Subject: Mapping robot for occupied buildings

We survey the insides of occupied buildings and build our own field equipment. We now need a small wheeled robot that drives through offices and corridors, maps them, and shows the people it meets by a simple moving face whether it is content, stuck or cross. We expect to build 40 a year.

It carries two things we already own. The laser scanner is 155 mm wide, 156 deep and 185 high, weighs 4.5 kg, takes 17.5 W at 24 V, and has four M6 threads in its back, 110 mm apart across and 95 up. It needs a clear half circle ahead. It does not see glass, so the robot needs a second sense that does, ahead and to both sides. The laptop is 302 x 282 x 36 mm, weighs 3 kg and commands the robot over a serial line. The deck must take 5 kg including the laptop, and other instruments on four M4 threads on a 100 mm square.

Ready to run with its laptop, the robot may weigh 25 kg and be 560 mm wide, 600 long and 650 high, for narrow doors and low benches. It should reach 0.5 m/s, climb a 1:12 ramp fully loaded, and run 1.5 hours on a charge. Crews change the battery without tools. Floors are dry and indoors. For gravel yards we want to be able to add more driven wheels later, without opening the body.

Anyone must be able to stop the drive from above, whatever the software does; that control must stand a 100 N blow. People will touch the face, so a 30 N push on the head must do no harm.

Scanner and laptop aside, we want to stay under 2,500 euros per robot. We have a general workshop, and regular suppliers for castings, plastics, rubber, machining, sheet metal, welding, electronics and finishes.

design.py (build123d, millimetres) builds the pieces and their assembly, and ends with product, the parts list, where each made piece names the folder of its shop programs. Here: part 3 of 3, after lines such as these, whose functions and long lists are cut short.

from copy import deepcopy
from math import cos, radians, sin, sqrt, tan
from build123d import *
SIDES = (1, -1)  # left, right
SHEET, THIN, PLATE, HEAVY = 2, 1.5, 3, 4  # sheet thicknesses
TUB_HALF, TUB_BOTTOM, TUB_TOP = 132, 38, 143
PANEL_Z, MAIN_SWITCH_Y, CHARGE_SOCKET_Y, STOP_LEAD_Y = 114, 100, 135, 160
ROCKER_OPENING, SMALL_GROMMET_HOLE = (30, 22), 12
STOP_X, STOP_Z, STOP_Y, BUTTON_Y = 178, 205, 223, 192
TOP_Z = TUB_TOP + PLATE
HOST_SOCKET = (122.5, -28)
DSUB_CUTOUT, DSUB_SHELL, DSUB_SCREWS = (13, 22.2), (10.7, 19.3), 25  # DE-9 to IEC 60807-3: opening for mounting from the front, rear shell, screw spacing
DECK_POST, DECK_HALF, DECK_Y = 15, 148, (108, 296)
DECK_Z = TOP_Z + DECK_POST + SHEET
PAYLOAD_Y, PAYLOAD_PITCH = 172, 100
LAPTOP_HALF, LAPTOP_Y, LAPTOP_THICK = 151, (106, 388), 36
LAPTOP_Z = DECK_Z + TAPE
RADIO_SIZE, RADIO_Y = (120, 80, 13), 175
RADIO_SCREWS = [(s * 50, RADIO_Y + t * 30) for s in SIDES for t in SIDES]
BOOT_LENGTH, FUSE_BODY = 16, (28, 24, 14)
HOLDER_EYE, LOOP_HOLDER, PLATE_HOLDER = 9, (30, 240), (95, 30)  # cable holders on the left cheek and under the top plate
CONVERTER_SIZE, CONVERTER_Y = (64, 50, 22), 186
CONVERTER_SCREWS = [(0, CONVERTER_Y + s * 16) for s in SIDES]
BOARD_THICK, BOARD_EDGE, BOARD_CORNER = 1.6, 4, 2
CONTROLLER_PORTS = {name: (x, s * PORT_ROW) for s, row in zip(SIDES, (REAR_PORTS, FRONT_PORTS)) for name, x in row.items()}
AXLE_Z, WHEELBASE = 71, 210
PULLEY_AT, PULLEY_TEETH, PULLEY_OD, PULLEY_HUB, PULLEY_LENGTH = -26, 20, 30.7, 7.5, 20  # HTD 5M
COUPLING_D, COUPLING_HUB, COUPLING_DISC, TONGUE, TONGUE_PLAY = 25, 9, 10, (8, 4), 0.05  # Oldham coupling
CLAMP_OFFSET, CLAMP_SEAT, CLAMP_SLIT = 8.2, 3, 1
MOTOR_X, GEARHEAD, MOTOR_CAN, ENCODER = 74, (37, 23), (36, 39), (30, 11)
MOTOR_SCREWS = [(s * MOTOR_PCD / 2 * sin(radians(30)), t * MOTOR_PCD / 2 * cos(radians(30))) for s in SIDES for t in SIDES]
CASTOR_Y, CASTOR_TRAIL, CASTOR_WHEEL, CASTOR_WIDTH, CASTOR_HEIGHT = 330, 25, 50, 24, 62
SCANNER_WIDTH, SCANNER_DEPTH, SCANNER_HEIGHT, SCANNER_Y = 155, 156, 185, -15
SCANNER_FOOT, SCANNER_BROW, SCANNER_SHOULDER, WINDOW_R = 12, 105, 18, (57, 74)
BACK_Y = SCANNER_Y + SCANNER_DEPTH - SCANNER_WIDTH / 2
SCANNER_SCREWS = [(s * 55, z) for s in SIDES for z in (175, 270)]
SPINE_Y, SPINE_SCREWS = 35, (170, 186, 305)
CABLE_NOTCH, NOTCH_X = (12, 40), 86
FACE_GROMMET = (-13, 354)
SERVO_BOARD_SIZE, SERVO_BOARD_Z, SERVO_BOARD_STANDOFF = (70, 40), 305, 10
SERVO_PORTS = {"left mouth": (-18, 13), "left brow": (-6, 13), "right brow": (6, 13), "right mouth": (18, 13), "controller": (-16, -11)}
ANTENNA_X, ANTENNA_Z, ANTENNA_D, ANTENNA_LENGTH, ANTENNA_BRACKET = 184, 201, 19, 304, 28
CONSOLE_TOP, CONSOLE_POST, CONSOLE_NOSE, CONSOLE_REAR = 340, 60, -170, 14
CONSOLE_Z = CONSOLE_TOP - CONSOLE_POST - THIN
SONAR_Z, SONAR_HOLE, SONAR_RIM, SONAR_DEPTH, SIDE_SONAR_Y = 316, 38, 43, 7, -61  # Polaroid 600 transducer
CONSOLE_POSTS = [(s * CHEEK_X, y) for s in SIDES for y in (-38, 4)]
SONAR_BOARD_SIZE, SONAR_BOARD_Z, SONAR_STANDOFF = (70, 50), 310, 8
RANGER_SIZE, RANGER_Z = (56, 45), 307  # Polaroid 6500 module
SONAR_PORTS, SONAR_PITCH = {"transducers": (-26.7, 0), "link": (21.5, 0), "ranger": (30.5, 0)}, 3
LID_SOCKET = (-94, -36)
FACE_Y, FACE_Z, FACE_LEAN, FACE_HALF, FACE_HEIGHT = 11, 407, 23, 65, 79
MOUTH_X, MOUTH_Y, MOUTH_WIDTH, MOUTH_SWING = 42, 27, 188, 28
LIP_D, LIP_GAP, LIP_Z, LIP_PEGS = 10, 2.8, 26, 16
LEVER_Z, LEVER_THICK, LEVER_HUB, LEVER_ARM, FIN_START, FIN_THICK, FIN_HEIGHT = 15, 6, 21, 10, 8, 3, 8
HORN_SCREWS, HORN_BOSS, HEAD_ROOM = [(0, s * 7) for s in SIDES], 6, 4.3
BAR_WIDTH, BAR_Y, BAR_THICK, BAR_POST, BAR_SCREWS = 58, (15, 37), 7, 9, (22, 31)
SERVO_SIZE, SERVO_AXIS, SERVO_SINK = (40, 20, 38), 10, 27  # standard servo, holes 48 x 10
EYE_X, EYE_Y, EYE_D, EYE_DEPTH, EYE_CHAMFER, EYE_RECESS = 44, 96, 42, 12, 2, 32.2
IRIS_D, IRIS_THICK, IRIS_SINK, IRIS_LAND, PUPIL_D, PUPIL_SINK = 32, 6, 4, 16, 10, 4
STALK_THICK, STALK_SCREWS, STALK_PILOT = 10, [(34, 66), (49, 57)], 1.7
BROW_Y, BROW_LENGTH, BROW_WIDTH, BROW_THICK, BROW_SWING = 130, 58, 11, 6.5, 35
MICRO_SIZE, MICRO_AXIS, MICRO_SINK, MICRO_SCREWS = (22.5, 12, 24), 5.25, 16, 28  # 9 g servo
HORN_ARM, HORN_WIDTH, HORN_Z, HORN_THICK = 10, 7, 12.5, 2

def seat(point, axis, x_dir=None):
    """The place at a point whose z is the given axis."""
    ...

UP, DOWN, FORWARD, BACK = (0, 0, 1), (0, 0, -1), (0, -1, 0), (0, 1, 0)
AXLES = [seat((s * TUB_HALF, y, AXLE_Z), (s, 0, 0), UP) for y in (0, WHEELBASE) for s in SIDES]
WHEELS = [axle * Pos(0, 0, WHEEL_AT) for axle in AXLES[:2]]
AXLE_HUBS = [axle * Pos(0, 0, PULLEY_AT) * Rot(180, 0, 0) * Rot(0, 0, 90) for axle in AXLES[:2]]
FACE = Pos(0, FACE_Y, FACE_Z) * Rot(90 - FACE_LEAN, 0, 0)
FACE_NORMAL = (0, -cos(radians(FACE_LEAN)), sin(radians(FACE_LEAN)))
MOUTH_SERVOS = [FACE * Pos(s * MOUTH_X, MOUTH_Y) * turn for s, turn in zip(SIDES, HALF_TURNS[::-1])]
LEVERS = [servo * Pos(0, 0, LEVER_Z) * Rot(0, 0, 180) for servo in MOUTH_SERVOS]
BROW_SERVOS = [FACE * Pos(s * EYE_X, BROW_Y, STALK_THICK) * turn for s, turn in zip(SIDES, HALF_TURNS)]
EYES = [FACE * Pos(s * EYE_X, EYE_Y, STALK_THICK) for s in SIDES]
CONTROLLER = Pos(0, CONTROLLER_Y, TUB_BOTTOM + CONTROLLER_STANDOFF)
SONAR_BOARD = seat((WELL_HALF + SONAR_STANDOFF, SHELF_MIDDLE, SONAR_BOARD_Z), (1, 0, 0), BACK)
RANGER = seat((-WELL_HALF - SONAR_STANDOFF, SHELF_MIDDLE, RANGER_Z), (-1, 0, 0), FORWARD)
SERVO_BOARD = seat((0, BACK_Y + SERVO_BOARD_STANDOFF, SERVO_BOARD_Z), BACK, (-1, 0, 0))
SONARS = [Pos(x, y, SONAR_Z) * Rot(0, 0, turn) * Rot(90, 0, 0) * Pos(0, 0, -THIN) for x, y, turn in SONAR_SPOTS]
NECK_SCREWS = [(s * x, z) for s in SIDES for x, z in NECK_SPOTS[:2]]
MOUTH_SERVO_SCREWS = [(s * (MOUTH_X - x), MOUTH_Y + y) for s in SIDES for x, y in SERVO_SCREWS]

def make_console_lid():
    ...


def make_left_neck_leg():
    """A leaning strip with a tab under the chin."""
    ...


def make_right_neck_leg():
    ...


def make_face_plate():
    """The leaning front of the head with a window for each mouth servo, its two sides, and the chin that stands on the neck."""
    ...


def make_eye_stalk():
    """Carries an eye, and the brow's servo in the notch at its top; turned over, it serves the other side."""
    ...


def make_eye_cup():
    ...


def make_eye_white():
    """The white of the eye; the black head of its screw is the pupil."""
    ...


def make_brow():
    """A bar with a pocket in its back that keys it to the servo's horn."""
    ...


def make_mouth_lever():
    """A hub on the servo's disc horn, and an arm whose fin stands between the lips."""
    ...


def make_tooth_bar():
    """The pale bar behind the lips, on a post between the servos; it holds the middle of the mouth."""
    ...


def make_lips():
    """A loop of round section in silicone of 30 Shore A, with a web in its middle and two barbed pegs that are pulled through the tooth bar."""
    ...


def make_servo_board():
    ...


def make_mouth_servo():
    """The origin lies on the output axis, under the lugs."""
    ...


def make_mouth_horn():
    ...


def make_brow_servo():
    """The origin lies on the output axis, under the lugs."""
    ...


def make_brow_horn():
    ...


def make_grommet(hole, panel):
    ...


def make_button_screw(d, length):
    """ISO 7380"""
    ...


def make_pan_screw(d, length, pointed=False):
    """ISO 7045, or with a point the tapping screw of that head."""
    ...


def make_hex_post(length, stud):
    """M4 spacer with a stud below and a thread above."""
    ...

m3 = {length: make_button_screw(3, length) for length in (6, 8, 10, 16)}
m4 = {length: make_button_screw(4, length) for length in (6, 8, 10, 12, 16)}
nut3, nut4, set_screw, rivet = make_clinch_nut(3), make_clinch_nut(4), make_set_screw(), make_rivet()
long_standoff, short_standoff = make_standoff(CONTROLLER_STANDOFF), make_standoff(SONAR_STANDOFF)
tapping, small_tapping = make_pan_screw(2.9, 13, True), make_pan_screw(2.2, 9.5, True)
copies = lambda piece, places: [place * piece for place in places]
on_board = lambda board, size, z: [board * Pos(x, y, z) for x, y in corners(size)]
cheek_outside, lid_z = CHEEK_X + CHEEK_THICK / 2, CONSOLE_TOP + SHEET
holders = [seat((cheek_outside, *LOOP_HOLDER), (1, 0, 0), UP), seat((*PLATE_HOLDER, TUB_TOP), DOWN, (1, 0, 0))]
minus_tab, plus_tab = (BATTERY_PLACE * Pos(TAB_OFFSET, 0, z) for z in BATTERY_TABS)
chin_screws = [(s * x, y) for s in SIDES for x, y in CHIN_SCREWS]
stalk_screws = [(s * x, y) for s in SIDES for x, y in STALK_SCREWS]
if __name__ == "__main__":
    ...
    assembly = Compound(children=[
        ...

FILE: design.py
        *copies(make_hex_post(CONSOLE_POST, 12), [Pos(x, y, CONSOLE_Z + THIN) for x, y in CONSOLE_POSTS]),  # Console post
        Pos() * make_console_lid(),  # Console lid-1
        *copies(m4[8], [Pos(x, y, lid_z) for x, y in CONSOLE_POSTS]),  # Lid screw

        *copies(long_standoff, on_board(SERVO_BOARD, SERVO_BOARD_SIZE, -SERVO_BOARD_STANDOFF)),  # Servo board standoff
        SERVO_BOARD * make_servo_board(),  # Servo board-1
        *copies(m3[6], on_board(SERVO_BOARD, SERVO_BOARD_SIZE, BOARD_THICK)),  # Servo board screw
        seat((FACE_GROMMET[0], BACK_Y, FACE_GROMMET[1]), FORWARD) * make_grommet(SMALL_GROMMET_HOLE, PLATE),  # Face grommet-1
        Pos() * make_left_neck_leg(),  # Left neck leg-1
        Pos() * make_right_neck_leg(),  # Right neck leg-1
        *copies(nut3, [seat((x, BACK_Y + PLATE, z), BACK) for x, z in NECK_SCREWS]),  # Neck nut
        *copies(m3[10], [seat((x, BACK_Y - HEAVY, z), FORWARD) for x, z in NECK_SCREWS]),  # Neck screw
        FACE * make_face_plate(),  # Face plate-1
        *copies(nut3, [Pos(x, y, FACE_Z + PLATE) for x, y in chin_screws]),  # Chin nut
        *copies(m3[10], [seat((x, y, FACE_Z - HEAVY), DOWN) for x, y in chin_screws]),  # Chin screw
        *copies(make_mouth_servo(), MOUTH_SERVOS),  # Mouth servo
        *copies(m3[6], [FACE * Pos(x, y, 2.5) for x, y in MOUTH_SERVO_SCREWS]),  # Mouth servo screw
        *copies(make_mouth_horn(), MOUTH_SERVOS),  # Mouth horn
        *copies(make_mouth_lever(), LEVERS),  # Mouth lever
        *copies(make_pan_screw(2, 6), [lever * Pos(x, y, LEVER_THICK / 2) for lever in LEVERS for x, y in HORN_SCREWS]),  # Lever screw
        FACE * make_tooth_bar(),  # Tooth bar-1
        *copies(tapping, [FACE * seat((0, y, -PLATE), DOWN) for y in BAR_SCREWS]),  # Bar screw
        FACE * Pos(0, MOUTH_Y, LIP_Z) * make_lips(),  # Lips-1
        *copies(make_eye_stalk(), [FACE, FACE * Pos(0, 0, STALK_THICK) * Rot(0, 180, 0)]),  # Eye stalk
        *copies(nut3, [FACE * seat((x, y, -PLATE), DOWN) for x, y in stalk_screws]),  # Stalk nut
        *copies(m3[16], [FACE * Pos(x, y, STALK_THICK) for x, y in stalk_screws]),  # Stalk screw
        *copies(make_eye_cup(), EYES),  # Eye cup
        *copies(make_eye_white(), [eye * Pos(0, 0, EYE_DEPTH - IRIS_SINK) for eye in EYES]),  # Eye white
        *copies(make_button_screw(5, 20), [eye * Pos(0, 0, EYE_DEPTH - IRIS_SINK + IRIS_THICK - PUPIL_SINK) for eye in EYES]),  # Pupil screw
        *copies(make_brow_servo(), BROW_SERVOS),  # Brow servo
        *copies(small_tapping, [servo * Pos(MICRO_AXIS + s * MICRO_SCREWS / 2, 0, 2.5) for servo in BROW_SERVOS for s in SIDES]),  # Brow servo screw
        *copies(make_brow_horn(), BROW_SERVOS),  # Brow horn
        *copies(make_brow(), [servo * Pos(0, 0, HORN_Z) for servo in BROW_SERVOS]),  # Brow
        *copies(make_pan_screw(2, 10), [servo * Pos(0, 0, HORN_Z + BROW_THICK) for servo in BROW_SERVOS]),  # Brow screw
    ])

    def made(material, finish, *names, **more):
        return {name: {"folder": name.lower().replace(" ", "_"), "material": material, "finish": finish, **more} for name in names}

    def standard(size, *names, **more):
        return {name: {"bought": size, **more} for name in names}

    def unit(name, what, finish, material, grams, **more):
        return {name: {"bought": what, "finish": finish, "material": material, "grams": grams, **more}}

    def thread(d, pitch, start, end, male=False):
        return {"male": male, "d": d, "pitch": pitch, "from": list(start), "to": list(end)}

    def n(name, *numbers):
        return [f"{name}-{k}" for k in numbers]

    def upto(name, count):
        return n(name, *range(1, count + 1))

    def group_of(name, index, size):
        """The copies that belong to the index-th of several like assemblies."""
        return n(name, *range(index * size + 1, (index + 1) * size + 1))

    BENDING, MACHINING, ACETAL = "aluminium 5052-H32", "aluminium 6061-T6", "acetal (POM)"
    RED, BLACK, BRIGHT = "#e0302c paint", "black paint", "aluminium"
    GEARMOTOR = "DC gear motor 12 V 25 W, 37 mm, 65:1, centred shaft, with 100-line encoder"
    SCANNER = "SICK PLS laser scanner with mirror motor, 24 V 17.5 W"
    LAPTOP = "laptop 13 inch with its own battery"
    CASTOR = "swivel castor 50 mm, ball race, rubber wheel"
    TYRE = "model monster-truck tyre 142 x 110 for a 73 mm rim, chevron tread, with firm foam insert"
    OLDHAM = "Oldham coupling 25 mm, 3 N m rated, 6 N m peak, for 2 mm of offset and 3 degrees"
    SERVO, MICRO_SERVO = "standard hobby servo 5 V 0.3 N m with slip clutch and disc horn", "9 g hobby servo 5 V 0.11 N m with slip clutch and bar horn"
    post_threads = lambda length, stud: [thread(4, 0.7, (0, 0, 0), (0, 0, -stud), True), thread(4, 0.7, (0, 0, length), (0, 0, length - 9))]
    scanner_rear = BACK_Y - SCANNER_Y
    clamp_thread = thread(3, 0.5, (-CLAMP_SLIT / 2, CLAMP_OFFSET, COUPLING_HUB / 2), (-9, CLAMP_OFFSET, COUPLING_HUB / 2))

    pieces = {
        **made(BENDING, RED, "Tub", "Nose", "Tail", "Battery hatch", "Console band"),
        **made(BENDING, BLACK, "Skid", "Top plate", "Service cover", "Stop bracket", "Deck", "Back plate", "Console floor", "Console lid", "Face plate"),
        **made(BENDING, BRIGHT, "Battery tray", "Battery strap", "Motor bracket", "Left neck leg", "Right neck leg", "Hub cap"),
        **made(MACHINING, "black anodised", "Cheek", "Bearing housing"),
        **made(MACHINING, BRIGHT, "Drive hub", "Rim", "Wheel spacer"),
        **made("mild steel S235", "zinc steel", "Nut plate"),
        **made("structural steel S355", "zinc steel", "Castor arm", "Antenna bracket"),
        **made("steel C45", "steel", "Axle"),
        **made("PA12", "black plastic", "Transducer clip"),
        **made(ACETAL, "black plastic", "Eye stalk", "Eye cup", "Mouth lever"),
        **made(ACETAL, "white plastic", "Eye white", "Tooth bar"),
        **made(ACETAL, "#4a7fe8 plastic", "Brow"),
        **made("silicone", "#e8282e rubber", "Lips"),
        **made("foam", "dark grey foam", "Battery pad"),
        **made("FR4", "green plastic", "Controller board", "Sonar board", "Servo board"),
        **standard("RIVET 3x4", "Rivet", finish=RED, material="aluminium"),
        **standard("CLINCH M4", "Tab nut", "Arm nut", "Bracket nut", "Tray nut", "Spine nut", "Hatch nut", "Stop bracket nut", "Payload nut", "Skid nut"),
        **standard("CLINCH M3", "Nose nut", "Strap nut", "Neck nut", "Chin nut", "Stalk nut"),
        **standard("INSERT M3x4", "Clip insert"),
        **standard("STANDOFF M3x10", "Controller standoff", "Servo board standoff"),
        **standard("STANDOFF M3x8", "Shelf standoff"),
        **standard("BEARING 6000", "Outer ring", "Inner ring"),
        **standard("ISO7380 M3x6", "Controller screw", "Strap screw", "Shelf screw", "Servo board screw", "Socket screw", "Clip screw"),
        **standard("ISO7380 M3x6", "Mouth servo screw", finish="zinc steel"),
        **standard("ISO7380 M3x8", "Radio screw"),
        **standard("ISO7380 M3x8", "Nose screw", finish=RED),
        **standard("ISO10642 M3x8", "Motor screw"),
        **standard("ISO4762 M3x10", "Clamp screw"),
        **standard("ISO7380 M3x10", "Neck screw", "Chin screw", finish="blackened steel"),
        **standard("ISO7380 M3x16", "Stalk screw", finish="zinc steel"),
        **standard("ISO7380 M4x6", "Castor screw"),
        **standard("ISO7380 M4x8", "Bracket screw", "Converter screw", "Tray screw", "Top screw", "Deck screw", "Lid screw", "Stop bracket screw"),
        **standard("ISO7380 M4x10", "Arm screw", "Skid screw"),
        **standard("ISO7380 M4x12", "Housing screw", "Cheek screw"),
        **standard("ISO7380 M4x16", "Spine screw"),
        **standard("ISO7380 M5x20", "Pupil screw", finish="blackened steel"),
        **standard("ISO7380 M6x12", "Scanner screw"),
        **standard("ISO4762 M5x60", "Wheel screw"),
        **standard("ISO4026 M4x6", "Hub set screw", "Pulley set screw"),
        **standard("ISO7045 M2x6", "Lever screw"),
        **standard("ISO7045 M2x10", "Brow screw"),
        **standard("TAPPING 2.9x13", "Bar screw"),
        **standard("TAPPING 2.2x9.5", "Brow servo screw"),
        **standard("ISO4035 M8x1", "Charge socket nut"),
        **standard("ISO4035 M10x1", "Antenna nut"),
        **standard("ISO4035 M12x1", "Motors button nut"),
        **standard("ISO4035 M16x1", "Stop switch nut"),
        **standard("JACK 5.5x2.1", "Charge socket"),
        **unit("Hatch screw", "knurled thumb screw DIN 464 M4x10", "zinc steel", "steel", 8, threads=[thread(4, 0.7, (0, 0, 0), (0, 0, -10), True)]),
        **unit("Main switch", "rocker switch 30 x 22, 20 A at 14 V DC", "black plastic", "plastic", 14),
        **unit("Fuse holder", "in-line holder with 15 A blade fuse and insulated 6.3 mm receptacle", "red plastic", "plastic", 12),
        **unit("Terminal boot", "insulated 6.3 mm receptacle", "black plastic", "plastic", 2),
        **unit("Pull strap", "webbing cinch strap 25 mm with finger loop", "black fabric", "fabric", 14, flexible=True),
        **unit("Strap liner", "self-adhesive felt strip 30 x 2 mm", "black fabric", "felt", 4),
        **unit("Motors button", "push button 12 mm, normally open, 24 V 1 A", "white plastic", "plastic", 6, threads=[thread(12, 1, (0, 0, 0), (0, 0, -13), True)]),
        **unit("Stop switch", "latching stop switch 16 mm, normally closed, 24 V 3 A", "red plastic", "plastic", 22, threads=[thread(16, 1, (0, 0, 0), (0, 0, -14), True)]),
        **unit("Deck post", "hexagon spacer M4x15, male-female", "brass", "brass", 5, threads=post_threads(DECK_POST, 8)),
        **unit("Console post", "hexagon spacer M4x60, male-female", "brass", "brass", 21, threads=post_threads(CONSOLE_POST, 12)),
        **unit("Gearmotor", GEARMOTOR, "steel", "steel", 320, threads=[thread(3, 0.5, (x, y, 0), (x, y, -6)) for x, y in MOTOR_SCREWS]),
        **unit("Motor shaft", GEARMOTOR, "steel", "steel", 5),
        **unit("Motor hub", f"clamp hub with 6 mm D-bore, of an {OLDHAM}", BRIGHT, "aluminium", 12, threads=[clamp_thread]),
        **unit("Axle hub", f"clamp hub with 10 mm D-bore, of an {OLDHAM}", BRIGHT, "aluminium", 10, threads=[clamp_thread]),
        **unit("Coupling disc", f"acetal disc of an {OLDHAM}", "black plastic", "acetal", 5),
        **unit("Tyre", TYRE, "#3c3a36 rubber", "rubber", 240),
        **unit("Tyre insert", TYRE, "dark grey foam", "foam", 50),
        **unit("Pulley", "timing pulley HTD 5M, 20 teeth, 10 mm bore", BRIGHT, "aluminium", 27, threads=[thread(4, 0.7, (11.5, 0, PULLEY_HUB / 2), (5, 0, PULLEY_HUB / 2))]),
        **unit("Belt", "timing belt HTD 520-5M-9", "black rubber", "rubber", 17),
        **unit("Castor plate", CASTOR, "zinc steel", "steel", 50),
        **unit("Castor fork", CASTOR, "zinc steel", "steel", 60),
        **unit("Castor wheel", CASTOR, "#3c3a36 rubber", "rubber", 45),
        **unit("Battery", "sealed lead-acid battery 12 V 9 Ah", "dark grey plastic", "plastic", 2700),
        **unit("Converter", "DC converter 12 V to 24 V 30 W", BRIGHT, "aluminium", 130, threads=[thread(4, 0.7, (x, y - CONVERTER_Y, 0), (x, y - CONVERTER_Y, 8)) for x, y in CONVERTER_SCREWS]),
        **unit("Radio", "2.4 GHz network radio 12 V 4 W", "dark grey plastic", "plastic", 220, threads=[thread(3, 0.5, (x, y - RADIO_Y, 0), (x, y - RADIO_Y, 8)) for x, y in RADIO_SCREWS]),
        **unit("Antenna", "2.4 GHz rod antenna", "white plastic", "plastic", 80, threads=[thread(10, 1, (0, 0, 0), (0, 0, -14), True)]),
        **unit("Antenna cap", "vinyl end cap 14 mm", "#35557a plastic", "PVC", 2),
        **unit("Scanner", SCANNER, "#eadb8a paint", "aluminium", 4250, threads=[thread(6, 1, (x, scanner_rear, z - TOP_Z), (x, scanner_rear - 12, z - TOP_Z)) for x, z in SCANNER_SCREWS]),
        **unit("Scanner window", SCANNER, "#101010 plastic", "plastic", 170),
        **unit("Scanner mirror", SCANNER, "chrome", "aluminium", 80),
        **unit("Laptop", LAPTOP, "#3a3834 plastic", "plastic", 2250),
        **unit("Laptop screen", LAPTOP, "#3a3834 plastic", "plastic", 750),
        **unit("Card adapter", "RS-422 serial card with plug", "white plastic", "plastic", 45),
        **unit("Laptop plug", "angled DE-9 plug", "#d8cfb8 plastic", "plastic", 20),
        **unit("Host plug", "DE-9 plug with short side-entry hood", "#d8cfb8 plastic", "plastic", 22),
        **unit("Sonar plug", "DE-9 plug with side-entry hood", "#e4e4e0 plastic", "plastic", 25),
        **unit("Serial socket", "DE-9 panel socket", "steel", "steel", 9, threads=[thread(3, 0.5, (0, s * DSUB_SCREWS / 2, 0), (0, s * DSUB_SCREWS / 2, 6)) for s in SIDES]),
        **unit("Fastening tape", "self-adhesive hook-and-loop tape 50 mm", "black plastic", "nylon", 10),
        **unit("Cable holder", "self-adhesive cable tie base 19 mm with tie", "white plastic", "nylon", 1),
        **unit("Grommet", "rubber grommet for a 22 mm hole", "black rubber", "rubber", 2),
        **unit("Face grommet", "rubber grommet for a 12 mm hole", "black rubber", "rubber", 1),
        **unit("Side grommet", "rubber grommet for a 12 mm hole in 2 mm sheet", "black rubber", "rubber", 1),
        **unit("Transducer", "Polaroid 600 electrostatic sonar transducer 50 kHz", "#a8834a paint", "steel", 9),
        **unit("Ranging module", "Polaroid 6500 sonar ranging module 5 V 0.5 W", "green plastic", "FR4", 20),
        **unit("Mouth servo", SERVO, "black plastic", "plastic", 42),
        **unit("Mouth horn", SERVO, "black anodised", "aluminium", 4, threads=[thread(2, 0.4, (x, y, LEVER_Z), (x, y, LEVER_Z - 3.5)) for x, y in HORN_SCREWS]),
        **unit("Brow servo", MICRO_SERVO, "black plastic", "plastic", 8),
        **unit("Brow horn", MICRO_SERVO, "black plastic", "plastic", 1, threads=[thread(2, 0.4, (0, 0, HORN_Z + HORN_THICK), (0, 0, HORN_Z + HORN_THICK - 7))]),
    }

    def axle_copies(k):
        return group_of("Inner ring", k, 2) + [f"{name}-{k + 1}" for name in ("Axle", "Drive hub", "Hub set screw", "Pulley", "Pulley set screw")]

    def wheel_copies(k):
        singles = [f"{name}-{k + 1}" for name in ("Motor shaft", "Motor hub", "Coupling disc", "Axle hub", "Rim", "Tyre", "Tyre insert", "Wheel spacer", "Hub cap", "Wheel screw")]
        return axle_copies(k) + singles + group_of("Clamp screw", k, 2)

    NAMES = ("left", "right")
    bodies = {
        "frame": ["Tub-1"],
        **{f"{side} wheel": wheel_copies(k) for k, side in enumerate(NAMES)},
        **{f"{side} rear axle": axle_copies(k + 2) for k, side in enumerate(NAMES)},
        **{f"{side} brow": [f"{name}-{k + 1}" for name in ("Brow horn", "Brow", "Brow screw")] for k, side in enumerate(NAMES)},
        "castor fork": ["Castor fork-1"], "castor wheel": ["Castor wheel-1"], "scanner mirror": ["Scanner mirror-1"],
    }

    def joined(how, others, *to):
        """Shares the copies out evenly among the pieces that take them."""
        return [[copy, to[k * len(to) // len(others)], how] for k, copy in enumerate(others)]

    joins = [
        *joined("press", upto("Tab nut", 8) + n("Arm nut", 1, 2) + upto("Skid nut", 4) + upto("Stop bracket nut", 2) + upto("Controller standoff", 6), "Tub-1"),
        *joined("press", upto("Nose nut", 4), "Nose-1"),
        *joined("press", upto("Hatch nut", 2) + n("Arm nut", 3, 4), "Tail-1"),
        *joined("press", upto("Payload nut", 4), "Deck-1"),
        *joined("press", upto("Bracket nut", 8), *upto("Motor bracket", 2)),
        *joined("press", upto("Tray nut", 4) + upto("Strap nut", 4), "Battery tray-1"),
        *joined("press", upto("Spine nut", 6) + upto("Neck nut", 4) + upto("Servo board standoff", 4), "Back plate-1"),
        *joined("press", upto("Shelf standoff", 8), "Console floor-1"),
        *joined("press", upto("Clip insert", len(SONARS)), *upto("Transducer clip", len(SONARS))),
        *joined("press", upto("Chin nut", 4) + upto("Stalk nut", 4), "Face plate-1"),
        *joined("press", upto("Inner ring", 8), *upto("Axle", 4)),
        *joined("clamp", upto("Motor hub", 2), *upto("Motor shaft", 2)),
        *joined("clamp", upto("Axle hub", 2), *upto("Axle", 2)),
        *joined("glue", upto("Tyre", 2), *upto("Rim", 2)),
        *joined("glue", upto("Cable holder", 2), "Cheek-1", "Top plate-1"),
        *joined("glue", upto("Battery pad", 2), "Battery hatch-1"),
        ["Strap liner-1", "Battery strap-1", "glue"], ["Pull strap-1", "Battery-1", "tie"],
        # Each tape is a hook half and a loop half, from which the laptop peels off; they are drawn as one
        *joined("glue", upto("Fastening tape", 2), "Deck-1"),
        *joined("glue", upto("Fastening tape", 2), "Laptop-1"),
        *joined("snap", upto("Grommet", 2), "Top plate-1"),
        *joined("press", upto("Antenna cap", 2), *upto("Antenna", 2)),
        # Plugs hold by their spring contacts and locking screws, and come off by hand
        *joined("press", ["Host plug-1", "Sonar plug-1"], *upto("Serial socket", 2)),
        *joined("press", ["Card adapter-1", "Laptop plug-1"], "Laptop-1"),
        *joined("press", ["Fuse holder-1", "Terminal boot-1"], "Battery-1"),
        ["Laptop screen-1", "Laptop-1", "press"],
        ["Face grommet-1", "Back plate-1", "snap"], ["Side grommet-1", "Tub-1", "snap"], ["Main switch-1", "Tub-1", "snap"], ["Lips-1", "Tooth bar-1", "snap"],
    ]

    def hinge(name, at, axis, on="frame", moves=None, **more):
        return {"name": name, "type": "hinge", "on": on, "moves": moves or name, "at": list(at), "axis": list(axis), **more}

    outward = [Vector(s, 0, 0) for s in SIDES]
    face_out = Vector(FACE_NORMAL)
    joints = [
        *[hinge(f"{side} wheel", WHEELS[k].position, (1, 0, 0)) for k, side in enumerate(NAMES)],
        *[hinge(f"{side} rear axle", AXLES[k + 2].position, (1, 0, 0)) for k, side in enumerate(NAMES)],
        hinge("castor swivel", (0, CASTOR_Y, CASTOR_HEIGHT), UP, moves="castor fork"),
        hinge("castor wheel", (0, CASTOR_Y + CASTOR_TRAIL, CASTOR_WHEEL / 2), (1, 0, 0), on="castor fork"),
        hinge("scanner mirror", (0, SCANNER_Y, TOP_Z + SCANNER_BROW), UP),
        # A positive angle lifts a brow's outer end.
        *[hinge(f"{side} brow", BROW_SERVOS[k].position, face_out * SIDES[k], range=[-BROW_SWING, BROW_SWING]) for k, side in enumerate(NAMES)],
    ]

    limbs = [{"name": f"{side} mouth corner", "of": "Lips-1", "box": [[min(s * MOUTH_X, s * MOUTH_WIDTH), -15, -12], [max(s * MOUTH_X, s * MOUTH_WIDTH), 15, 10]],
              "at": list(MOUTH_SERVOS[k].position), "axis": list(face_out * s), "range": [-MOUTH_SWING, MOUTH_SWING],
              "with": [f"Mouth horn-{k + 1}", f"Mouth lever-{k + 1}", *group_of("Lever screw", k, 2)]} for k, (side, s) in enumerate(zip(NAMES, SIDES))]

    drives = [
        *[{"joint": f"{side} wheel", "by": [f"Gearmotor-{k}", f"Motor shaft-{k}"], "rated": 1.5, "peak": 4, "speed": 510} for k, side in enumerate(NAMES, 1)],
        *[{"joint": f"{side} brow", "by": [f"Brow servo-{k}", f"Brow horn-{k}"], "rated": 0.11, "peak": 0.11, "speed": 490} for k, side in enumerate(NAMES, 1)],
        *[{"joint": f"{side} mouth corner", "by": [f"Mouth servo-{k}", f"Mouth horn-{k}"], "rated": 0.3, "peak": 0.3, "speed": 300} for k, side in enumerate(NAMES, 1)],
        {"joint": "scanner mirror", "by": ["Scanner-1", "Scanner mirror-1"], "rated": 0.01, "peak": 0.02, "speed": 9000},
    ]

    def lead(d, finish, *points):
        """A cable on the frame, in a smooth curve through the points."""
        points = [Vector(p) for p in points]
        ways = [(b - a).normalized() for a, b in zip(points, points[1:])]
        return {"d": d, "finish": finish, "through": [["frame", list(p), list((a + b).normalized())] for p, a, b in zip(points, ways[:1] + ways, ways + ways[-1:])]}

    def spot(place, x, y, z):
        return (place * Pos(x, y, z)).position

    def port(name, shift=0, end=12):
        """Down into a plug on the controller, or to its pads."""
        x, y = CONTROLLER_PORTS[name]
        return [spot(CONTROLLER, x + shift, y, z) for z in (26, end)]

    def servo_port(name):
        x, y = SERVO_PORTS[name]
        return [spot(SERVO_BOARD, x, y + (1 if y > 0 else -1) * run, 4) for run in (20, 7)]

    def sonar_pin(k):
        """Into the k-th pair of the sonar board's 400 V plug, which faces forward."""
        return [spot(SONAR_BOARD, -SONAR_BOARD_SIZE[0] / 2 - run, (len(SONARS) / 2 - k) * SONAR_PITCH, 5.5) for run in (9, 0)]

    def transducer_lead(k):
        """From a transducer round the front of the scanner's head to the sonar board."""
        pin = sonar_pin(k)
        start = [spot(SONARS[k], 0, 0, -SONAR_DEPTH - depth) for depth in (3, 8)]
        ring = [(x, y, pin[0].Z) for x, y in ((-62, -86), (-24, -102), (24, -102), (66, -84)) if x > start[1].X + 15]
        return lead(1.5, "grey rubber", *start, *ring, *pin)

    RED_WIRE, BLACK_WIRE, GREY, BEIGE, ORANGE = "red rubber", "black rubber", "#d4d4d0 rubber", "#d8cfb8 rubber", "#e8792a rubber"
    minus_end = [spot(minus_tab, 0, -BOOT_LENGTH - run, 0) for run in (0, 7)]
    plus_end = [spot(plus_tab, 0, -BOOT_LENGTH - FUSE_BODY[1] - run, 0) for run in (0, 7)]
    switch_in, switch_out = ([(TUB_HALF - depth, MAIN_SWITCH_Y + s * 7, PANEL_Z) for depth in (38, 30)] for s in (-1, 1))
    charge_pin = lambda s: [(TUB_HALF - depth, CHARGE_SOCKET_Y + s * 1.5, PANEL_Z) for depth in (13, 22)]
    through_side = lambda s: [(TUB_HALF + run, STOP_LEAD_Y + s * 1.8, PANEL_Z) for run in (10, -10)]
    tied = lambda k: [spot(holders[k], 0, run, 3 + HOLDER_EYE / 2) for run in (6, -6)]
    gland = lambda s: [(s * NOTCH_X, BACK_Y - 22, z) for z in (TOP_Z + SCANNER_HEIGHT - 50, 215)]
    ribbon_z, radio_front, radio_z = CONSOLE_TOP - 2.5, RADIO_Y - RADIO_SIZE[1] / 2, TOP_Z + 7

    # Rails and what hangs on them
    # 12 V, 3.3 A on a level floor (1.8 hours), 12 A with both motors stalled: battery, 15 A fuse on its plus blade, 20 A main switch, 30 A plug on the controller, in 2.5 mm2.
    #   The charge socket lies behind the fuse and before the switch. Both battery leads have a loop that lets the battery come out by its strap before they are pulled off.
    #   Under 10.5 V the controller cuts off motors, scanner and radio.
    # Motor 12 V, 2 x 4.5 A peak: through the controller's 16 A relay to a bridge of four transistors for each gearmotor, in 1 mm2. Each encoder has its own four-core lead.
    #   The stop switch opens the relay's coil (35 mA) and clears a latch, whose gates short both motors without the program; the motors button sets it again.
    #   A shunt in each leg clears the same latch over 2.2 A, in 3 s at a stall. The shorted motors are the only brake, and there is no fan.
    # 24 V, 1.25 A: from the converter, fed by the controller through a 3 A resettable fuse, to the scanner, whose data lead runs to the laptop's serial card.
    # Radio 12 V, 0.4 A: from the controller, through a 1.1 A resettable fuse; a coaxial lead to each antenna, which needs no supply, and a network lead to the laptop, which has its own battery.
    # Logic 5 V, 2 A: a regulator on the controller feeds its chips, the encoders, and the sonar board through the grey lead and the socket in the lid.
    # Sonar 400 V bursts: from the ranging module to the sonar board, and on to one of the nine transducers, in ten screened leads on one 600 V plug; the module's logic has a flat lead of its own.
    # Servo 5 V, 2 A: a second regulator feeds the servo board, with its serial line; an orange lead runs to each of the four servos.
    # The laptop commands the controller through the socket in the top plate; that lead stays under the scan plane until it is behind the mirror, and is tied to the cheek.
    # The leads from the top plate are plugged in after it is on, through the opening of the service cover.
    cables = [
        lead(3.6, RED_WIRE, *plus_end, (-48, 86, 122), (-40, 58, 120), (-12, 44, 122), (30, 48, 124), (66, 70, 118), *switch_in),
        lead(3.6, RED_WIRE, *switch_out[::-1], (74, 108, 108), (30, 108, 106), (-6, 116, 100), *port("battery", -3.6)),
        lead(3.6, BLACK_WIRE, *minus_end, (-55, 112, 90), (-50, 84, 95), (-38, 60, 96), (-16, 56, 96), (-4, 78, 97), (-8, 110, 94), *port("battery", 3.6)),
        lead(2.5, RED_WIRE, *charge_pin(-1), (92, 128, 122), (80, 110, 124), (83, 95, 119), *switch_in),
        lead(2.5, BLACK_WIRE, *charge_pin(1), (84, 137, 118), (40, 134, 116), (0, 130, 102), *port("battery", 5)),
        lead(3, BLACK_WIRE, (STOP_X, STOP_Y, STOP_Z - 28), (STOP_X, STOP_Y - 2, 164), (174, 196, 136), (162, 168, 117), *through_side(1), (96, 154, 108), (54, 144, 108), (30, 130, 96), *port("stop", end=BOARD_THICK)),
        lead(3, BLACK_WIRE, (STOP_X, BUTTON_Y, STOP_Z - 22), (STOP_X, BUTTON_Y - 1, 168), (175, 176, 136), (162, 161, 117), *through_side(-1), (96, 150, 106), (60, 135, 96), (41, 127, 86), *port("motors", end=BOARD_THICK)),
        lead(3, BLACK_WIRE, *port("converter")[::-1], (-30, 129, 84), (-27, 138, 88), (-24, 146, 82), (-22, 148, 66), (-20, 151, 55), (-20, 157, 51.2), (-20, CONVERTER_Y - CONVERTER_SIZE[1] / 2, 51)),
        lead(5, BEIGE, (20, CONVERTER_Y - CONVERTER_SIZE[1] / 2, 51), (20, 158, 51.5), (26, 146, 64), (40, 142, 86), (58, 118, 114), (71, 90, 128), (72, 86, 148), (79, 80, 166), (86, 64, 177), (86, 46, 193), *gland(1)[::-1]),
        lead(5, BEIGE, *gland(-1), (-86, 46, 192), (-86, 64, 176), (-100, 86, 166), (-140, 95, 159), (-173, 122, 143), (-180, 172, 118), (-180, 198, 134), (-180, 200, LAPTOP_Z - 19)),
        *[lead(4, BLACK_WIRE, (s * 30, 0, AXLE_Z + MOTOR_CAN[0] / 2), (s * 30, 0, 94), (s * 37, 20, 110), (s * 45, 39, 92), *port(f"{side} motor")) for side, s in zip(NAMES, SIDES)],
        *[lead(3, GREY, (s * 7, 0, AXLE_Z + ENCODER[0] / 2), (s * 7, 0, 92), (s * 11, 20, 106), (s * 16, 39, 90), *port(f"{side} encoder")) for side, s in zip(NAMES, SIDES)],
        lead(5, GREY, *port("sonar")[::-1], (-70, 116, 96), (-78, 92, 110), (-73, 85, 128), (-72, 85, 155), (-88, 83, 192), (-114, 80, 230), (-122, 78, 280), (-122, 75, 324), (-114, 60, 357), (-104, 22, 363), (-96, -8, 364), (LID_SOCKET[0], LID_SOCKET[1] + 16, 364)),
        lead(3, BLACK_WIRE, *port("face")[::-1], (66, 116, 94), (62, 96, 108), (66, 90, 128), (66, 90, 155), (58, 84, 205), (26, 79, 245), *servo_port("controller")),
        lead(3, GREY, (*HOST_SOCKET, TOP_Z - 7), (*HOST_SOCKET, 132), (116, -20, 121), (102, 2, 128), *tied(1), (90, 58, 126), (66, 62, 100), (40, 74, 92), (42, 104, 96), (50, 122, 88), *port("host")),
        lead(5, BEIGE, (HOST_SOCKET[0], HOST_SOCKET[1] + 14, TOP_Z + 25), (HOST_SOCKET[0], -4, 175), (124, 7, 194), (123, 11, 222), *tied(0), (128, 54, 232), (139, 72, 212), (156, 98, 189), (158, 120, 184), (158, 130, 184)),
        *[lead(3, BLACK_WIRE, (s * ANTENNA_X, SPINE_Y, ANTENNA_Z - 30), (s * ANTENNA_X, SPINE_Y + 0.3, 167), (s * (ANTENNA_X - 6), 38, 159), (s * 149, 50, 153), (s * 112, 92, 152), (s * 66, 110, 153), (s * 46, 126, radio_z), (s * 45, radio_front, radio_z)) for s in SIDES],
        lead(3, BLACK_WIRE, *port("radio")[::-1], (-48, 116, 98), (-62, 95, 112), (-66, 91, 132), (-66, 91, 148), (-54, 100, 158), (-24, 118, radio_z), (-20, radio_front, radio_z)),
        lead(3, GREY, (15, radio_front, radio_z), (15, 102, radio_z), (15, 85, 169), (15, 99, 184), (15, LAPTOP_Y[0], 184)),
        *[transducer_lead(k) for k in range(len(SONARS))],
        lead(1, GREY, spot(SONAR_BOARD, *SONAR_PORTS["link"], 12), (101, -5, 320), (101, -9, 330), (93, -13, ribbon_z), (86, -14, ribbon_z), (0, -26, ribbon_z), (LID_SOCKET[0] + 4, LID_SOCKET[1], ribbon_z)),
        lead(1, GREY, spot(SONAR_BOARD, *SONAR_PORTS["ranger"], 9), (100, 9, 320), (100, 9, 330), (92, 7, ribbon_z), (85, 6.5, ribbon_z), (0, 0, ribbon_z), (-80, -7.5, ribbon_z), (-87, -8, ribbon_z), (-99, -14, 331), (-102, -32, 322), spot(RANGER, 23.5, 5, 9)),
        lead(1.5, BLACK_WIRE, *sonar_pin(len(SONARS))[::-1], (86, -76, 296), (66, -84, 293), (24, -102, 293), (-24, -102, 293), (-62, -86, 295), (-88, -70, 302), spot(RANGER, RANGER_SIZE[0] / 2, 8, 3)),
        lead(2.5, ORANGE, spot(FACE, 46, 30, -SERVO_SINK), (47, 56, 421), (56, 70, 410), (72, 67, 396), (92, 55, 377), (105, 55, 359), (106, 68, 348), (90, 79, 346), (36, 78, 349), *servo_port("left mouth")),
        lead(2.5, ORANGE, spot(FACE, 52, BROW_Y, -6), spot(FACE, 52, BROW_Y - 1, -12), spot(FACE, 51, 112, -25), spot(FACE, 47, 62, -26), (50, 72, 424), (68, 70, 396), (88, 55, 375), (102, 53, 356), (104, 70, 351), (86, 82, 351), (26, 79, 354), *servo_port("left brow")),
        lead(2.5, ORANGE, spot(FACE, -24, 32, -SERVO_SINK), (-22, 54, 423), (-8, 59, 417), (5, 51, 404), (2, 46, 388), (-13, 46, 369), (-17, 53, 356), (-15, 65, 354), (-16, 76, 347), *servo_port("right mouth")),
        lead(2.5, ORANGE, spot(FACE, -52, BROW_Y, -6), spot(FACE, -52, BROW_Y - 1, -12), spot(FACE, -50, 112, -25), spot(FACE, -22, 62, -26), (2, 57, 425), (8, 49, 403), (6, 45, 386), (-9, 45, 367), (-13, 53, 356), (-11.6, 66, 354), (-9, 77, 347), *servo_port("right brow")),
    ]

    def put(copies, way=UP, travel=15, **more):
        return {"put": [copies] if isinstance(copies, str) else copies, "from": list(way), "travel": travel, **more}

    def first(*copies):
        return {"put": list(copies)}

    def group(name, *steps):
        return {"group": name, "steps": list(steps)}

    def both_sides(name, size, inward=False, travel=20, start=0):
        """A step for the left copies and one for the right."""
        return [put(group_of(name, start + k, size), outward[k] * (-1 if inward else 1), travel) for k in range(2)]

    def axle_steps(k):
        out, number = outward[k % 2], k + 1
        bearing = lambda j: [f"Inner ring-{2 * k + j}", f"Outer ring-{2 * k + j}"]
        return [
            group(f"axle unit {number}", first(f"Bearing housing-{number}"),
                  group(f"shaft {number}", first(f"Axle-{number}"), put(bearing(1), -out, 50), put(bearing(2), out, 35)), put(f"@shaft {number}", -out, 70),
                  put(f"Drive hub-{number}", out, 25), put(f"Hub set screw-{number}")),
            put(f"@axle unit {number}", out, 45), put(f"Nut plate-{number}", -out, 40), put(group_of("Housing screw", k, 4), out),
            put(f"Pulley-{number}", -out, 35), put(f"Pulley set screw-{number}"),
        ]

    def motor_steps(k):
        out, number = outward[k], k + 1
        return [
            {"put": [f"Belt-{number}"], "in_place": "wound"},  # an endless belt, which slides on together with its two pulleys
            put(f"Axle hub-{number}", -out), {"put": [f"Clamp screw-{2 * k + 2}"], "path": [list(Plane(AXLE_HUBS[k]).x_dir * 25), [0, 0, 90]]}, put(f"Coupling disc-{number}", -out),
            group(f"motor {number}", first(f"Motor bracket-{number}"), put(group_of("Bracket nut", k, 4)), put([f"Gearmotor-{number}", f"Motor shaft-{number}"], -out, 45),
                  put(group_of("Motor screw", k, 4), out), put(f"Motor hub-{number}", out), put(f"Clamp screw-{2 * k + 1}")),
            put(f"@motor {number}", UP, 110),  # the hub's tongue slides down into the disc
            put(group_of("Bracket screw", k, 4), DOWN),
        ]

    def wheel_steps(k):
        out, number = outward[k], k + 1
        return [
            group(f"wheel {number}", first(f"Tyre-{number}", f"Tyre insert-{number}"), put(f"Rim-{number}", out, 115)),
            put(f"@wheel {number}", out, 70), put(f"Wheel spacer-{number}", out, 50), put(f"Hub cap-{number}", out), put(f"Wheel screw-{number}", out, 65),
        ]

    def sonar_steps(k):
        inward = -Plane(SONARS[k]).z_dir
        return [group(f"clip {k + 1}", first(f"Transducer clip-{k + 1}"), put(f"Clip insert-{k + 1}", DOWN)),
                put(f"Transducer-{k + 1}", inward, 4), put(f"@clip {k + 1}", inward, 3.5), put(f"Clip screw-{k + 1}", DOWN)]

    # All set screws, and the screws of motors, housings, wheels, castor and servo horns, go in with medium thread locker.
    order = [
        first("Tub-1"), put(upto("Tab nut", 8), DOWN), put(n("Arm nut", 1, 2) + upto("Skid nut", 4)), put(upto("Stop bracket nut", 2), outward[1]), put(upto("Controller standoff", 6), DOWN),
        put(["Main switch-1", "Charge socket-1", "Side grommet-1"], outward[0], 35), put("Charge socket nut-1", outward[1], 30),
        group("tail", first("Tail-1"), put(upto("Hatch nut", 2), FORWARD), put(n("Arm nut", 3, 4))),
        put("@tail", BACK, 35), *both_sides("Rivet", 2),
        *[step for k in range(4) for step in axle_steps(k)],
        *motor_steps(0), *motor_steps(1),
        group("nose", first("Nose-1"), *both_sides("Nose nut", 2, inward=True)), put("@nose", FORWARD, 70), *both_sides("Nose screw", 2),
        put("Skid-1", DOWN, 35), put(upto("Skid screw", 4), DOWN),
        group("castor", first("Castor arm-1"), put(["Castor plate-1", "Castor fork-1", "Castor wheel-1"], DOWN), put(upto("Castor screw", 4), DOWN)),
        put("@castor", DOWN, 35), put(upto("Arm screw", 4), DOWN),
        put("Controller board-1", UP, 100), put(upto("Controller screw", 6)),
        put("Converter-1", UP, 110), put(upto("Converter screw", 2), DOWN),
        group("tray", first("Battery tray-1"), put(upto("Tray nut", 4), UP, 8), *both_sides("Strap nut", 2, inward=True),
              group("strap", first("Battery strap-1"), put("Strap liner-1", DOWN, 90)), put("@strap", UP, 40), *both_sides("Strap screw", 2)),
        put("@tray", UP, 110), put(upto("Tray screw", 4), DOWN),

        group("scanner", first("Back plate-1"), *both_sides("Spine nut", 3, inward=True), put(upto("Neck nut", 4), BACK), put(upto("Servo board standoff", 4), FORWARD),
              put("Face grommet-1", FORWARD), put(["Scanner-1", "Scanner window-1", "Scanner mirror-1"], FORWARD, 50), put(upto("Scanner screw", 4), BACK),
              put("Servo board-1", BACK), put(upto("Servo board screw", 4), BACK)),
        group("top", first("Top plate-1"), put(upto("Grommet", 2)), put("Serial socket-1"), put(n("Socket screw", 1, 2) + ["Cable holder-2"], DOWN),
              put(upto("Cheek", 2)), put(upto("Cheek screw", 6), DOWN), put("@scanner", UP, 200), *both_sides("Antenna bracket", 1), *both_sides("Spine screw", 3), put("Cable holder-1", outward[0])),
        put("@top"), put(upto("Top screw", 4)),
        group("cover", first("Service cover-1"), put("Radio-1"), put(upto("Radio screw", 4), DOWN)), put("@cover"), put(upto("Deck post", 4)),
        group("battery", first("Battery-1"), {"put": ["Pull strap-1"], "in_place": "tied"}, put(["Fuse holder-1", "Terminal boot-1"], FORWARD)), put("@battery", BACK, 145),
        group("hatch", first("Battery hatch-1"), put(upto("Battery pad", 2), FORWARD)), put("@hatch", BACK, 45), put(upto("Hatch screw", 2), BACK),

        group("console", first("Console floor-1"), *both_sides("Shelf standoff", 4, inward=True), put("Sonar board-1", outward[0]), put("Ranging module-1", outward[1]),
              *both_sides("Shelf screw", 4), put("Console band-1", FORWARD, 150), *[step for k in range(len(SONARS)) for step in sonar_steps(k)]),
        put("@console", UP, 70), put(upto("Console post", 4), UP, 75),
        group("lid", first("Console lid-1"), put("Serial socket-2"), put(n("Socket screw", 3, 4), DOWN)), put("@lid", UP, 45), put(upto("Lid screw", 4)),

        group("face", first("Face plate-1"), put(upto("Chin nut", 4), UP, 5), put(upto("Stalk nut", 4), -face_out),
              *[put([f"Mouth servo-{k}", f"Mouth horn-{k}"], face_out, 35) for k in (1, 2)], put(upto("Mouth servo screw", 8), face_out),
              put("Tooth bar-1", face_out), put(upto("Bar screw", 2), -face_out), put(upto("Mouth lever", 2), face_out), put(upto("Lever screw", 4), face_out), put("Lips-1", face_out),
              put(upto("Eye stalk", 2), face_out), put(upto("Stalk screw", 4), face_out, 20),
              *[put([f"Brow servo-{k}", f"Brow horn-{k}"], face_out, 20) for k in (1, 2)], put(upto("Brow servo screw", 4), face_out),
              put(upto("Eye cup", 2), face_out), put(upto("Eye white", 2), face_out), put(upto("Pupil screw", 2), face_out, 25),
              put(upto("Brow", 2), face_out), put(upto("Brow screw", 2), face_out),
              put(["Left neck leg-1", "Right neck leg-1"], DOWN), put(upto("Chin screw", 4), DOWN)),
        put("@face", UP, 40), put(upto("Neck screw", 4), FORWARD),

        group("deck", first("Deck-1"), put(upto("Payload nut", 4), DOWN)), put("@deck"), put(upto("Deck screw", 4)),
        group("stop", first("Stop bracket-1"), put("Stop switch-1", UP, 35), put("Stop switch nut-1", DOWN, 30), put("Motors button-1", UP, 30), put("Motors button nut-1", DOWN, 25)),
        put("@stop", outward[0]), put(upto("Stop bracket screw", 2), outward[0]),
        put(upto("Fastening tape", 2)), put(["Laptop-1", "Laptop screen-1"], UP, 30),
        put("Card adapter-1", outward[1]), put("Laptop plug-1", outward[0]), put(["Host plug-1", "Sonar plug-1"]),
        put(upto("Antenna", 2), UP, 35), put(upto("Antenna nut", 2), DOWN, 28), put(upto("Antenna cap", 2)),
        *wheel_steps(0), *wheel_steps(1),
    ]

    def look(brows, mouth, seconds, **more):
        return {"move": {**{f"{side} brow": brows for side in NAMES}, **{f"{side} mouth corner": mouth for side in NAMES}, **more}, "seconds": seconds}

    product = {
        "name": "Pioneer AT research robot with a face",
        "yearly": 40,
        "pieces": pieces,
        "bodies": bodies,
        "joins": joins,
        "joints": joints,
        "limbs": limbs,
        "couples": [{"follows": f"{side} rear axle", "drive": f"{side} wheel", "between": n("Pulley", k + 2, k), "belt": f"Belt-{k}"} for k, side in enumerate(NAMES, 1)],
        "drives": drives,
        "rolls": {"along": list(FORWARD), "wheels": [["left wheel", "Tyre-1"], ["right wheel", "Tyre-2"], ["castor wheel", "Castor wheel-1"]]},
        # The payload rides on the deck, on its tapes or its four M4 nuts; as drawn, the laptop is 3 kg of it.
        "tools": [{"on": "Deck-1", "at": [0, PAYLOAD_Y, DECK_Z], "payload_kg": 5}],
        "cables": cables,
        "order": order,
        "show": [
            look(-25, MOUTH_SWING, 2, roll=400, **{"scanner mirror": 720}),
            look(-BROW_SWING, -MOUTH_SWING, 1, **{"scanner mirror": 1080}),
            look(BROW_SWING, -MOUTH_SWING, 1, **{"scanner mirror": 1440}),
            look(0, 0, 2, roll=0, **{"scanner mirror": 2160}),
        ],
        # The mass is an estimate: base, scanner, laptop, deck and face added up.
        "spec": {"grams": 20600, "size": [502, None, 545], "volts": 12,
                 "loads": [{"on": "Stop switch-1", "newtons": 100, "way": list(DOWN), "at": [STOP_X, STOP_Y, STOP_Z + 18]}]},
    }
